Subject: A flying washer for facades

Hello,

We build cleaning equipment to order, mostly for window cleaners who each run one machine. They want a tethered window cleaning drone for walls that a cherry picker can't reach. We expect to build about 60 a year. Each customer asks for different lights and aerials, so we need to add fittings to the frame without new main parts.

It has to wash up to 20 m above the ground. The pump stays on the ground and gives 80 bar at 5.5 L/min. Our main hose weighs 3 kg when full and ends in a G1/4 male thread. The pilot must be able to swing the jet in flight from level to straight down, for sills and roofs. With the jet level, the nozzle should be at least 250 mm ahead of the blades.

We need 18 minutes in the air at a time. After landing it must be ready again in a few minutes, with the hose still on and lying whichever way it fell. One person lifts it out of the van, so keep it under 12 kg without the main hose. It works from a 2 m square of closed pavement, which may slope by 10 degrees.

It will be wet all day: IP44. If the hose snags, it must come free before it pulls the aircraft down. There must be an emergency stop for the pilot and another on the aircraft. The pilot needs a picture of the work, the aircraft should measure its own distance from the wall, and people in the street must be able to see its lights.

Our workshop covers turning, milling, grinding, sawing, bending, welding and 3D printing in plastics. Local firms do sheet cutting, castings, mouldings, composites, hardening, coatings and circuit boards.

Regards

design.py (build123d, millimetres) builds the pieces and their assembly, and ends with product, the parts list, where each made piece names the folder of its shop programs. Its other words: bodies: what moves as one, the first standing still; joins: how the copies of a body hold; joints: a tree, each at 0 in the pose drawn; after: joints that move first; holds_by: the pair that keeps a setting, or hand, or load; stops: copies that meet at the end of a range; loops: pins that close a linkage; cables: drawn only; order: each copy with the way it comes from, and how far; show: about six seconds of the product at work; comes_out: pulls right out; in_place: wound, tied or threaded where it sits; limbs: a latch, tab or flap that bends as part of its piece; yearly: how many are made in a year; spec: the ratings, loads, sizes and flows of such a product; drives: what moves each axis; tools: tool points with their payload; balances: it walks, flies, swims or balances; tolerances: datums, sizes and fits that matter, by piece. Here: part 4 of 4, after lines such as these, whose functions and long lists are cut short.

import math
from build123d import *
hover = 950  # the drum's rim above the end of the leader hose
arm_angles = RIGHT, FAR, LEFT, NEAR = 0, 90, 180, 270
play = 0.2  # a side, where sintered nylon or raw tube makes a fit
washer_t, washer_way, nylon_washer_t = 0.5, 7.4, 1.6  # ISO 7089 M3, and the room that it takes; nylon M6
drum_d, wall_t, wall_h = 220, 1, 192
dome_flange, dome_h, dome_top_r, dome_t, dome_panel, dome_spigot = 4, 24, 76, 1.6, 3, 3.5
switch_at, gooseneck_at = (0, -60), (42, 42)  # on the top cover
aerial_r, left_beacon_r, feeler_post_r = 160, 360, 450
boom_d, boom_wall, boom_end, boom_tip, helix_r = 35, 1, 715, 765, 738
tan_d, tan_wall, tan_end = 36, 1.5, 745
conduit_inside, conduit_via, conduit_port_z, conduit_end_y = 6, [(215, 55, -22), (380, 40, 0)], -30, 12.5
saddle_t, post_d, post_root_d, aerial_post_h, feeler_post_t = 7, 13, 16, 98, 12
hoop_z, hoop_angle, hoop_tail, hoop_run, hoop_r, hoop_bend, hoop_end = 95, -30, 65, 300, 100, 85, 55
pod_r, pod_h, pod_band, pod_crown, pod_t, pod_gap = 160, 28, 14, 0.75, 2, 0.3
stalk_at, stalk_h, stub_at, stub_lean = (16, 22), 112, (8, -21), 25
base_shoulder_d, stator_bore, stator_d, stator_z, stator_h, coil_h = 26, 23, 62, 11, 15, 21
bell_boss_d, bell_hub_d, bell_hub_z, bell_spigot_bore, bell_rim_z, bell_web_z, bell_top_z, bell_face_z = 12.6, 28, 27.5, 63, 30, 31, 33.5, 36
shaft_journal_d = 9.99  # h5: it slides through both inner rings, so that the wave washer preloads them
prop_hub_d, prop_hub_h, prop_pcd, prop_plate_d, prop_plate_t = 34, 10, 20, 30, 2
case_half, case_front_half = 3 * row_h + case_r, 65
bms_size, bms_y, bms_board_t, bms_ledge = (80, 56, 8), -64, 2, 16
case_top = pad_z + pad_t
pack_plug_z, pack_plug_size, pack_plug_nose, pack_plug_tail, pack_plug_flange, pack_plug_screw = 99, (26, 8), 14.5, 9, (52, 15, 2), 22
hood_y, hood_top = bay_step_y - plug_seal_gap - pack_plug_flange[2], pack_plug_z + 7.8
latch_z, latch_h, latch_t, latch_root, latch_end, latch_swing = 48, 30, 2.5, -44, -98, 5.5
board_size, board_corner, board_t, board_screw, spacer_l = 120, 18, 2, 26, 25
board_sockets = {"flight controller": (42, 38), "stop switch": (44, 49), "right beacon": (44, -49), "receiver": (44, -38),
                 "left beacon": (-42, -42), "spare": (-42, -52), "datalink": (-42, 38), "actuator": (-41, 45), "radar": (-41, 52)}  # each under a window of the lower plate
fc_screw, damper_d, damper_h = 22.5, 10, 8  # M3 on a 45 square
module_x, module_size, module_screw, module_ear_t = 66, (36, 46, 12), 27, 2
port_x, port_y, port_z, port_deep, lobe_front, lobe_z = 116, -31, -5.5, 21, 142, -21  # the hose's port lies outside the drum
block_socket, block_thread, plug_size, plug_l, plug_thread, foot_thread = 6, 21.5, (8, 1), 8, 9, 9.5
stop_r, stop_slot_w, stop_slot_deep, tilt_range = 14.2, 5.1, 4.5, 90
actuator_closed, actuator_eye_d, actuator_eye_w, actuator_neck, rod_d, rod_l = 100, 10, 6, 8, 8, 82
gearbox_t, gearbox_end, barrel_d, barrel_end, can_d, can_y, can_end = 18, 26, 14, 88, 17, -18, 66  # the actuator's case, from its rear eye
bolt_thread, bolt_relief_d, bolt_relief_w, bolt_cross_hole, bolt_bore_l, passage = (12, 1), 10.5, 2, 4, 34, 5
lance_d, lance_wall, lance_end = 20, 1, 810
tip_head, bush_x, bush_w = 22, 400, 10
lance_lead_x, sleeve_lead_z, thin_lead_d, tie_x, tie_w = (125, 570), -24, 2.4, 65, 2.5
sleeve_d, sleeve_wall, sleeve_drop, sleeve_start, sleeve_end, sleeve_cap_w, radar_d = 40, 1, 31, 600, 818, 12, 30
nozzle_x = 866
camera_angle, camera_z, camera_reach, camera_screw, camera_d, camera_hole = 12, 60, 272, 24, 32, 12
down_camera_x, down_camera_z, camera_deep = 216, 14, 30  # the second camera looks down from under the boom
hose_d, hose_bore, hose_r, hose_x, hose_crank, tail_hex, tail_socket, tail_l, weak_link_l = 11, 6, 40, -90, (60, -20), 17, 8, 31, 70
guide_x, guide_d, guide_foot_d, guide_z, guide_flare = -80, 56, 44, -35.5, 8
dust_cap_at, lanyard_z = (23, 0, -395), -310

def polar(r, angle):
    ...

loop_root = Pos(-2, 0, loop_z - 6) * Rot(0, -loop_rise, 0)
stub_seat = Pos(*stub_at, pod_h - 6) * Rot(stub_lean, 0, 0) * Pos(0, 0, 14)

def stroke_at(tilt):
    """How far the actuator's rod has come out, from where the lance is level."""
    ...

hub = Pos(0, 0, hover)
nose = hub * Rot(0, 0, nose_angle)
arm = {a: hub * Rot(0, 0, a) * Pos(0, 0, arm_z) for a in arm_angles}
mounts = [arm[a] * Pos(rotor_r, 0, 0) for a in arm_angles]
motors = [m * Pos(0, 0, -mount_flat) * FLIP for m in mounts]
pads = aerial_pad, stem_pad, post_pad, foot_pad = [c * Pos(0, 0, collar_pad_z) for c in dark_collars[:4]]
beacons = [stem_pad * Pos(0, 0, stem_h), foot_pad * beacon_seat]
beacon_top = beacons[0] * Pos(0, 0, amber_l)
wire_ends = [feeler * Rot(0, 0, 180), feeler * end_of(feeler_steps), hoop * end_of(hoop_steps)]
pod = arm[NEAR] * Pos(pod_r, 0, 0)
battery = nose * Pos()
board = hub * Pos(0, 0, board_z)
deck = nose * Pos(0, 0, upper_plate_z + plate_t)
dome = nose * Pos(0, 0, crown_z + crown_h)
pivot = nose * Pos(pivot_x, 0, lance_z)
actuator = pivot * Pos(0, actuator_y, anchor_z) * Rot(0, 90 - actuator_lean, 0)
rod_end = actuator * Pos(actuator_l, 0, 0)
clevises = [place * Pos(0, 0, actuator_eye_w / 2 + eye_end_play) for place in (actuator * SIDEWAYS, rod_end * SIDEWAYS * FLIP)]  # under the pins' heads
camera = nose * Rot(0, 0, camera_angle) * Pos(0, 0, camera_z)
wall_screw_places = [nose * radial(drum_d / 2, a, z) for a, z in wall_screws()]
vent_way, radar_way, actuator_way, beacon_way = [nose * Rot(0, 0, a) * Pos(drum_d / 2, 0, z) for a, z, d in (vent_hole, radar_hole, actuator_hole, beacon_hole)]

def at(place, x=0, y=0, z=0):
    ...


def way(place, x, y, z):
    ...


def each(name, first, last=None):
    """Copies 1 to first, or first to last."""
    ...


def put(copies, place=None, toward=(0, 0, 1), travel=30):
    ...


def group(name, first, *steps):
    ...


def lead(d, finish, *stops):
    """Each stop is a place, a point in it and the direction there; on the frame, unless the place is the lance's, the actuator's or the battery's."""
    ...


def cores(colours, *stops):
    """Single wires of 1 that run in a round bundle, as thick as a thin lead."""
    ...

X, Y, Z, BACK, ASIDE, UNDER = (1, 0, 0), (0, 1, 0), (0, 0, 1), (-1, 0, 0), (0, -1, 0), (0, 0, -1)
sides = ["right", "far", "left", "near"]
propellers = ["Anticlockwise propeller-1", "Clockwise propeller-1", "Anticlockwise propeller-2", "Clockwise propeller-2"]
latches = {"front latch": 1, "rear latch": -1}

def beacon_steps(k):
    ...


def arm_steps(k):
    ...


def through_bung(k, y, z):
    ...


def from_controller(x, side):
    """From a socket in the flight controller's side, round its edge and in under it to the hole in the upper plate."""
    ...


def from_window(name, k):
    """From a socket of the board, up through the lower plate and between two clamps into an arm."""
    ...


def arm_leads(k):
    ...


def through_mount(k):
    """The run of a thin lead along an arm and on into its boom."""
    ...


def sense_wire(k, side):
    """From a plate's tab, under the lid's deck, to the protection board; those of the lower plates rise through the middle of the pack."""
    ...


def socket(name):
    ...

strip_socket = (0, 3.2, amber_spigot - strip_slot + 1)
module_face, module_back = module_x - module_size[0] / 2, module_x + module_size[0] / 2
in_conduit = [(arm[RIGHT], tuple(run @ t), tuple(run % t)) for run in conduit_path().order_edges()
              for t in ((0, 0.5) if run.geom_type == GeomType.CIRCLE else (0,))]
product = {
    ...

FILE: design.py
    "loops": [{"between": ["actuator rod", "lance"], "at": at(rod_end), "axis": way(pivot, *Y)}],
    "limbs": [{"name": name, "of": "Battery case-1", "at": at(battery, side * (case_half - latch_t / 2), latch_root, latch_z), "axis": [0, 0, -side],
               "box": [[x, y, latch_z + z] for x, y, z in zip(sorted((side * (case_half - latch_t - play), side * (case_half + 5))),
                                                              (latch_end - 1, latch_root), (-latch_h / 2 - 1, latch_h / 2 + 1))], "range": [0, latch_swing]}
              for name, side in latches.items()],

    "stops": [{"joint": "lance tilt", "at": end, "between": ["Lance eye-1", pin]} for end in (0, tilt_range) for pin in each("Stop pin", 2)]
             + [{"joint": "battery", "at": 0, "between": ["Battery plug-1", "Battery socket-1"]}],
    # Direct drive at 0.056 N m/A: 1.2 N m is 21 A and 2 N m is 36 A in the phases; 4,500 rpm gives 65 N.
    "drives": [{"joint": f"rotor {side}", "by": [f"Stator-{k + 1}", f"Magnet ring-{k + 1}"], "rated": 1.2, "peak": 2, "speed": 27000, "brake": False}
               for k, side in enumerate(sides)]
              + [{"joint": "actuator stroke", "by": ["Actuator case-1", "Actuator rod-1"], "rated": 200, "peak": 300, "speed": 4, "brake": False}],
    "tools": [{"on": "Hose guide-1", "at": at(nose, hose_x, 0, guide_z), "payload_kg": 3}, {"on": "Nozzle-1", "at": at(pivot, nozzle_x), "payload_kg": 0}],
    # 44.4 V, 35 A in hover: cells, bus plates, screw terminals, protection board (150 A), battery plug (150 A), distribution board; an XT60 and two
    # 12 AWG leads to each motor controller; three phases to its stator. Peak thrust takes 4.2 kW: 113 A from cells at 3.4 V behind 34 mOhm.
    # Each controller is set to draw 29 A at most, so the pack's protection never opens in flight; its current and temperature go to the flight controller by CAN.
    # 12 V, 3.4 A at most, from the board's first fused converter, with a fuse for each outlet: two light strips, the radar, the datalink radio and through it both cameras,
    # the spare socket (1 A, for a customer's fittings),
    # and the lance's actuator (1 A at stall; driver and potentiometer inside), which takes its command and reports its place by CAN, through its own M8 socket.
    # The flight controller lowers the lance only above 2 m, levels it for landing, on low battery and on radio loss, and goes below 2 m only once it reports level.
    # 5 V, 0.9 A, from the second fused converter: flight controller, and through it satellite receiver, compass and the controllers' signal inputs.
    # 5 V, 0.4 A, from a third converter on the 12 V rail: the flight controller's second input and, behind a fuse, the control receiver and its strobe.
    # Stop: the stop button on the pilot's transmitter, through the control receiver, or the switch on the top cover pulls the pack's stop line low.
    # The pack's main switch then cuts the 44.4 V from all four drives, and stays open until that switch is thrown and set back. A pack that is out of its bay is off.
    # The rotors are sensorless and have no brakes, and are armed only from the transmitter. The radar reports by CAN. The pump has its own stop on the ground.
    # A flight warms the cells by 18 K (11.7 A, 8 mOhm, 18 minutes, 67 J/K); the pack is then changed, and cools and charges on the ground.
    # A signal lead has several cores, an aerial lead a core and a screen; each is drawn as one line, without its small plugs
    "cables": [
        *[cable for k in range(4) for cable in arm_leads(k)],
        *[lead(2, "grey plastic", (deck, (-module_face, s * 7, 4), X), (deck, (-24, s * 7, 4), X), (arm[arm_angles[k]], (15, -4, 13), UNDER), *through_mount(k),
               (arm[arm_angles[k]], (helix_r - 14, 0, 0), X), (arm[arm_angles[k]], (helix_r, 0, boom_d / 2 - 4), Z)) for k, s in ((0, -1), (3, 1))],  # satellite aerials
        lead(2.4, "grey plastic", *from_controller(0, 1), (arm[FAR], (12, -2.6, 2), X), *through_mount(1), (arm[FAR], (tan_end - 24, 0, 0), X)),  # compass
        lead(2, "grey plastic", (deck, (module_face, 7, 4), BACK), (deck, (24, 7, 4), BACK), (arm[LEFT], (15, -4, 13), UNDER),
             *through_bung(2, -2.6, 2), (arm[LEFT], (aerial_r - 22, -2, 8), X),
             (arm[LEFT], (aerial_r - 8, 0, 8), X), (arm[LEFT], (aerial_r, 0, 16), Z), (aerial_pad, (0, 0, aerial_post_h - 12), Z)),  # whip aerial
        lead(thin_lead_d, "black rubber", *from_window("left beacon", 2),
             (arm[LEFT], (left_beacon_r - 90, 8, 0), X), (arm[LEFT], (left_beacon_r - 9, 0, 7.5), X),
             (arm[LEFT], (left_beacon_r, 0, 16.5), Z), (stem_pad, (0, 0, 10), Z), (beacons[0], (4, 6, -30), Z),
             (beacons[0], (3, 5.5, -9), Z), (beacons[0], strip_socket, Z)),
        lead(thin_lead_d, "black rubber", socket("right beacon"), (nose, (-76, 0, 132), (-1, -0.4, 0)), (nose, (-86, -8, 118), UNDER),
             (nose, (-82, -43, 42), UNDER), *in_conduit,
             (beacons[1], (0, conduit_end_y - 1, conduit_port_z), ASIDE), (beacons[1], (0, 1.5, -19), Z), (beacons[1], strip_socket, Z)),
        *cores(("black", "red", "white", "yellow"), *from_window("receiver", 3), (pod, (-24, 2, 7.5), X), (pod, (-7.5, 0, 7.5), X),
             (pod, (0, 0, 15), Z), (pod, (0, 7.5, 22.5), Y), (pod, (0, 20, 22.5), Y), (pod, (0, 30, 7), UNDER)),  # control receiver
        *cores(("black", "red"), (pod, (13, 27, 7), Z), (pod, (*stalk_at, pod_h), Z), (pod, (*stalk_at, stalk_h - 10), Z)),  # strobe
        lead(1.2, "grey plastic", (pod, (8, 26, 7), Z), (pod, (8, 12, 19), ASIDE), (pod, (8, -12, 17), ASIDE),
             (pod * stub_seat, (0, 0, -14), Z), (pod * stub_seat, (0, 0, -8), Z)),  # stub aerial
        lead(3, "black rubber", (camera, (camera_reach - 30, 0, 0), BACK), (camera, (104, 0, 0), BACK), (camera, (88, 0, 18), Z),
             (nose, (84, 10, 116), Z), (nose, (82, 6, 142), Z), (deck, (module_back + 10, 4, -3), Z), (deck, (module_back, 4, 7), BACK)),  # camera
        lead(thin_lead_d, "black rubber", (camera, (down_camera_x, 0, -down_camera_z), Z), (camera, (down_camera_x + 9, 0, -5), X),
             (camera, (camera_reach - 30, 0, -5), X)),  # second camera, into the back of the first
        lead(thin_lead_d, "light grey rubber", socket("radar"), (nose, (75, -3, 131), X), (nose, (85, -2, 118), UNDER), (radar_way, (-13, 0, 0), X)),
        # From the wall to the lance's tie the radar's lead is 180 long, with one turn; over the crank of the lowered lance it takes 155.
        lead(thin_lead_d, "light grey rubber", (radar_way, (35, 0, 0), X), (radar_way, (59, 0, 0), X), (radar_way, (73, 2, 14), Z),
             (radar_way, (59, 4, 28), BACK), (radar_way, (45, 6, 14), UNDER),
             *[(pivot, (tie_x + s * 6, 0, (lance_d + thin_lead_d) / 2), X) for s in (-1, 1)],
             (pivot, (lance_lead_x[0] - 34, 10, 10), (1, 0.5, -0.4)), (pivot, (lance_lead_x[0] - 14, 17, 0), X),
             (pivot, (lance_lead_x[0], 9.5, 0), (0.5, -0.85, 0)), (pivot, (lance_lead_x[0] + 7, 5.5, 0), X),
             *[(pivot, (x, *polar(6.7, angle)), X) for x, angle in ((200, 0), (bush_x - 20, 0), (bush_x + 30, 0), (470, -30), (515, -60))],
             (pivot, (lance_lead_x[1] - 7, 0, -5.5), X), (pivot, (lance_lead_x[1], 0, -9.5), (0.45, 0, -0.9)),
             (pivot, (sleeve_start - sleeve_cap_w, 0, sleeve_lead_z), X), (pivot, (sleeve_end + sleeve_cap_w - 45, 0, -sleeve_drop), X)),
        lead(thin_lead_d, "black rubber", socket("actuator"), (nose, (60, -13, 131), ASIDE), (nose, (57, -42, 129), ASIDE),
             (actuator_way, (-20, 0, 0), X), (actuator_way, (-13, 0, 0), X)),
        lead(thin_lead_d, "black rubber", (actuator_way, (35, 0, 0), X), (actuator_way, (38, 0, 0), X), (actuator_way, (54, 20, 6), (0, 1, 0.3)),
             (actuator, ((actuator_neck + gearbox_end) / 2, can_y - gearbox_t / 2, 0), Y)),
        lead(4, "grey plastic", socket("flight controller"), (nose, (0, -50, 170), Z), (deck, (0, -48, 2), Z),
             (deck, (0, -33, 17), Y), (deck, (0, 4.5 - fc_screw, 17), Y)),
        lead(2.4, "red rubber", socket("datalink"), (nose, (72, -2, 150), (0.6, 0, 1)), (deck, (module_back + 10, -4, -3), Z), (deck, (module_back, -4, 7), BACK)),
        *[lead(1.4, "red rubber", (board, (board_sockets["stop switch"][0] + s * 1.25, board_sockets["stop switch"][1], board_t + 7), Z),
               (deck, (0, -72, s), Z), (deck, (-22, -76, 14 + s), BACK), (deck, (-38, -64, 14 + s), Y), (deck, (-22, -54, 14 + s), X),  # slack, to lift the cover
               (dome, (switch_at[0] + s * 4.5, switch_at[1], dome_h - 18.1), Z)) for s in (-1, 1)],
        *[lead(2.4, "white plastic", (deck, (s * (fc_screw + 4.5), 0, 13), (s, 0, 0)), (deck, (s * module_face, 0, 8), (s, 0, 0))) for s in (-1, 1)],  # receiver and radio to the flight controller
        lead(2, "grey plastic", (deck, (module_x - 8, module_size[1] / 2, 7), Y), (dome, (*gooseneck_at, 2), Z), (dome, (*gooseneck_at, dome_h + nylon_washer_t - 9), Z)),  # video aerial
        *[sense_wire(k, side) for side, first in ((1, 0), (-1, 1)) for k in range(first, 6)],
        *[lead(d, colour, (battery, (x, bms_y, case_top + bms_size[2] + d / 2), Y), (battery, (x, hood_y - pack_plug_tail, pack_plug_z), Y))
          for d, colour, x in ((6, "red rubber", 8), (6, "black rubber", -8), (2.4, "white plastic", 0))],  # 8 AWG, stop line and CAN to the battery's plug
        lead(1.5, "black rubber", (nose, (hose_x, 1 - hose_d / 2, lanyard_z), (0, -1, -0.3)), (hub, (60, -25, -350), (-0.3, 1, -0.8)),
             (hub, (dust_cap_at[0] + 18, dust_cap_at[1], dust_cap_at[2] + 28), (-1, 0.1, -0.5))),  # lanyard: too short to reach a rotor
    ],
    "order": [
        {"put": ["Bottom ring-1"]}, put(each("Ring nut", 5)), put("Battery bay-1"), put(each("Bay screw", 3), hub, UNDER),
        group("block", "Pivot block-1", put("Passage plug-1", hub, UNDER, 15), put(["Block seal-1", *each("Stop pin", 2)], nose, Y)),
        put("@block", travel=60), put(each("Block screw", 2), hub, UNDER), put(each("Standoff", 4)), put(each("Standoff screw", 4), hub, UNDER),
        put("Drum wall-1", travel=180), *[put(f"Wall screw-{k + 1}", wall_screw_places[k], Z, 15) for k in range(6)],
        group("backer", "Camera backer-1", put(each("Insert", 2), camera, BACK, 10)),
        {"put": ["@backer"], "path": [[2 * v for v in way(camera, *BACK)], [0, 0, wall_h]]},
        *[put(f"Arm grommet-{k + 1}", mounts[k], X, 20) for k in range(4)], put("Conduit grommet-1", beacon_way, X, 20),
        put("Vent-1", vent_way, X, 20), put("Vent nut-1", vent_way, BACK, 12), put("Radar socket-1", radar_way, X, 20), put("Socket nut-1", radar_way, BACK, 15),
        put("Actuator socket-1", actuator_way, X, 20), put("Socket nut-2", actuator_way, BACK, 15),
        {"put": ["Notch seal-1"], "in_place": "poured"},
        group("lower deck", "Lower plate-1", put(each("Root clamp", 4) + each("Arm clamp", 4)), put(each("Plate screw", 16), hub, UNDER),
              put(each("Spacer", 4), hub, UNDER), put(each("Spacer screw", 5, 8)),
              group("board", "Distribution board-1", put([*each("Arm socket", 4), "Spare socket-1"]), put("Battery socket-1", hub, UNDER)),
              put("@board", hub, UNDER), put(each("Spacer screw", 4), hub, UNDER)),
        put("@lower deck", travel=110), put([*each("Standoff screw", 5, 8), "Leg screw-1"], travel=70),
        *[step for k in range(4) for step in arm_steps(k)],
        group("beacon foot", "Beacon foot-1", put("Conduit-1", beacons[1], Y, 15), put("Conduit bush-1", beacon_way, BACK, 10)),
        {"put": ["@beacon foot"], "path": [[round(30 * v, 3) for v in way(beacon_way, *X)], [0, 120, 0]]},
        put(each("Washer", 7, 8), travel=130), put(each("Saddle screw", 7, 8), travel=130), *beacon_steps(1), put("Beacon hood-1", beacons[1], Z, 200),
        group("camera", "Camera boom-1", put("Down camera-1", hub, UNDER, 40), put("Camera-1", camera, X, 40)), put("@camera", camera, X),
        put(each("Washer", 9, 10), camera, X, 20), put(each("Camera screw", 2), camera, X, 20),

        group("lance", "Lance eye-1", put("Liner seal-1", pivot, X, 15), put("Eye seal-1", pivot, ASIDE, 10), put("Eye seal-2", pivot, Y, 10),
              put("Liner-1", pivot, X), put("Liner bush-1", pivot, X, 420), put("Lance tube-1", pivot, X, 800),
              group("tip", "Lance tip-1", put("Liner seal-2", pivot, BACK, 15)), put("@tip", pivot, X, 40),
              group("sleeve", "Tip sleeve-1", put("Sleeve tail-1", pivot, BACK), put("Sleeve nose-1", pivot, X), put("Radar-1", pivot, X, 60)),
              {"put": ["@sleeve"], "from": way(pivot, *X), "travel": 260}, put(each("Lance screw", 2), travel=15),
              put("Lance grommet-1", pivot, Y, 15), put("Lance grommet-2", hub, UNDER, 15),
              group("nozzle", "Nozzle coupler-1", put("Nozzle-1", pivot, X)), put("@nozzle", pivot, X)),
        {"put": ["@lance"], "path": [[round(6 * v, 3) for v in way(pivot, *Y)], [round(80 * v, 3) for v in way(pivot, *X)]]},
        put("Cheek-1", hub, UNDER, 55), put("Pivot bolt-1", pivot, Y, 50),
        put("Radar plug-1", radar_way, X, 20), {"put": ["Lance tie-1"], "in_place": "tied"},
        put(["Actuator case-1", "Actuator rod-1"], nose, X, 50),
        *[step for n, place in enumerate(clevises, 1) for step in (put(f"Clevis washer-{n}", nose, X, 20), put(f"Clevis pin-{n}", place, Z, 35),
                                                                   put(f"Clevis clip-{n}", place, BACK, 10))],
        put("Actuator plug-1", actuator_way, X, 20),

        # All leads now end in the open drum. Those of the board are plugged in through the lower plate's hole and windows; the rest
        # are drawn up through the upper plate, and plugged into the sides of the units on it.
        put(each("Arm plug", 4), travel=80),
        group("upper deck", "Upper plate-1", put(each("Damper nut", 4) + each("Module nut", 4), hub, UNDER), put(each("Damper", 4)),
              put(["Satellite receiver-1", "Datalink radio-1"]), put(each("Module screw", 4))),
        put("@upper deck"), put(each("Plate screw", 17, 32)), put("Flight controller-1"), put(each("Damper screw", 4)), put("Top ring-1"),
        *[put(f"Wall screw-{k + 1}", wall_screw_places[k], Z, 15) for k in range(6, 12)],
        group("dome", "Top cover-1", put("Sealing washer-1"), put("Video aerial-1"), put(["Stop switch-1", "Aerial nut-1", "Top seal-1"], hub, UNDER),
              put("Switch nut-1")), put("@dome"), put(each("Top cover screw", 6)),

        group("hose", "Leader hose-1", put("Hose tail-1", nose, X, 40), put("Weak link-1", hub, UNDER, 40)),
        {"put": ["@hose"], "path": [[round(14 * v, 3) for v in way(nose, *BACK)], [0, 0, -30]]},
        {"put": ["Hose guide-1"], "path": [[0, 0, -14], [round(-80 * v, 3) for v in way(nose, *BACK)]]},
        group("dish", "Bottom cover-1", put(each("Foot", 4), hub, UNDER)), put("@dish", hub, UNDER, 60), put(each("Bottom cover screw", 5), hub, UNDER),
        put("Dust cap-1", hub, UNDER),

        put("Spike wire-1"), put("Hoop wire-1", stem_pad, (*polar(1, hoop_angle), 0), 100), put("Loop wire-1", post_pad * loop_root, X),
        group("feeler", "Beacon cap-1", put("Feeler wire-1", beacon_top, BACK, 600)), put("@feeler"),
        *[put(f"Wire cap-{k + 1}", place, X, 20) for k, place in enumerate(wire_ends)],
        put(propellers, hub, UNDER), put(each("Propeller plate", 4), hub, UNDER), put(each("Propeller screw", 16), hub, UNDER),

        # The plug's leads pass through the lid's window, and are soldered to it outside.
        group("battery", "Battery case-1", put(each("Terminal nut", 2)),
              group("cells", "Cell holder-1", put(each("Cell", 36), travel=90), put("Cell holder-2"), put(each("Bus plate", 6), hub, UNDER),
                    put([*each("Bus plate", 7, 11), "Plus plate-1", "Minus plate-1"]), put("Battery pad-1")),
              put("@cells", travel=90), put("Protection board-1"), put(each("Terminal screw", 2)), put("Battery lid-1", travel=40), put(each("Lid screw", 6)),
              put("Battery plug-1", battery, Y, 20), put([*each("Plug screw", 2), "Plug seal-1"], battery, Y, 20)),
        put("@battery", battery, ASIDE, 200),
    ],
    "show": [{"light": True, "seconds": 0.5}, *[{"move": {**{f"rotor {side}": (-1) ** k * 720 * (n + 1) for k, side in enumerate(sides)}, "actuator stroke": round(stroke_at(tilt), 2)},
            "seconds": 1.5, "steady": True} for n, tilt in enumerate((0, 45, 90, 0))]],
    "tolerances": {"Shaft": {"features": [{"at": [shaft_journal_d / 2, 0, stator_z], "size": "h5", "ra": 0.4}]}},
    "spec": {
        "grams": 10600,
        "volts": 44.4, "watts": 1550, "run_hours": 0.3, "ip": 44,
        "flows": [{"of": "water", "bar": 80, "in": at(nose, hose_x, 0, 20 - hover), "out": at(pivot, nozzle_x - 8), "bore": 3.5}],
        "loads": [*[{"on": propellers[k], "newtons": 65, "way": [0, 0, 1], "at": at(motors[k], z=bell_face_z + prop_hub_h / 2)} for k in (0, 2)],  # peak thrust, on a plain arm and on the most drilled one
                  {"on": "Hose tail-1", "newtons": 200, "way": way(nose, *BACK)},  # twice what the weak link parts at
                  {"on": "Hose guide-1", "newtons": 280, "way": way(nose, 1, 0, -1), "at": at(nose, hose_x + 15, 0, port_z - 15)},  # the same, turned through a right angle
                  {"on": "Nozzle-1", "newtons": 12, "way": way(pivot, *BACK)},
                  {"in": "Liner-1", "bar": 80}, {"in": "Pivot block-1", "bar": 80}],
        "mates": [["Weak link-1", "G1/4"]],
    },
}
product["pieces"]["Pivot block"]["threads"] = [{"male": False, "d": bolt_thread[0], "pitch": bolt_thread[1], "from": [0, -block_socket, 0], "to": [0, -block_thread, 0]}]
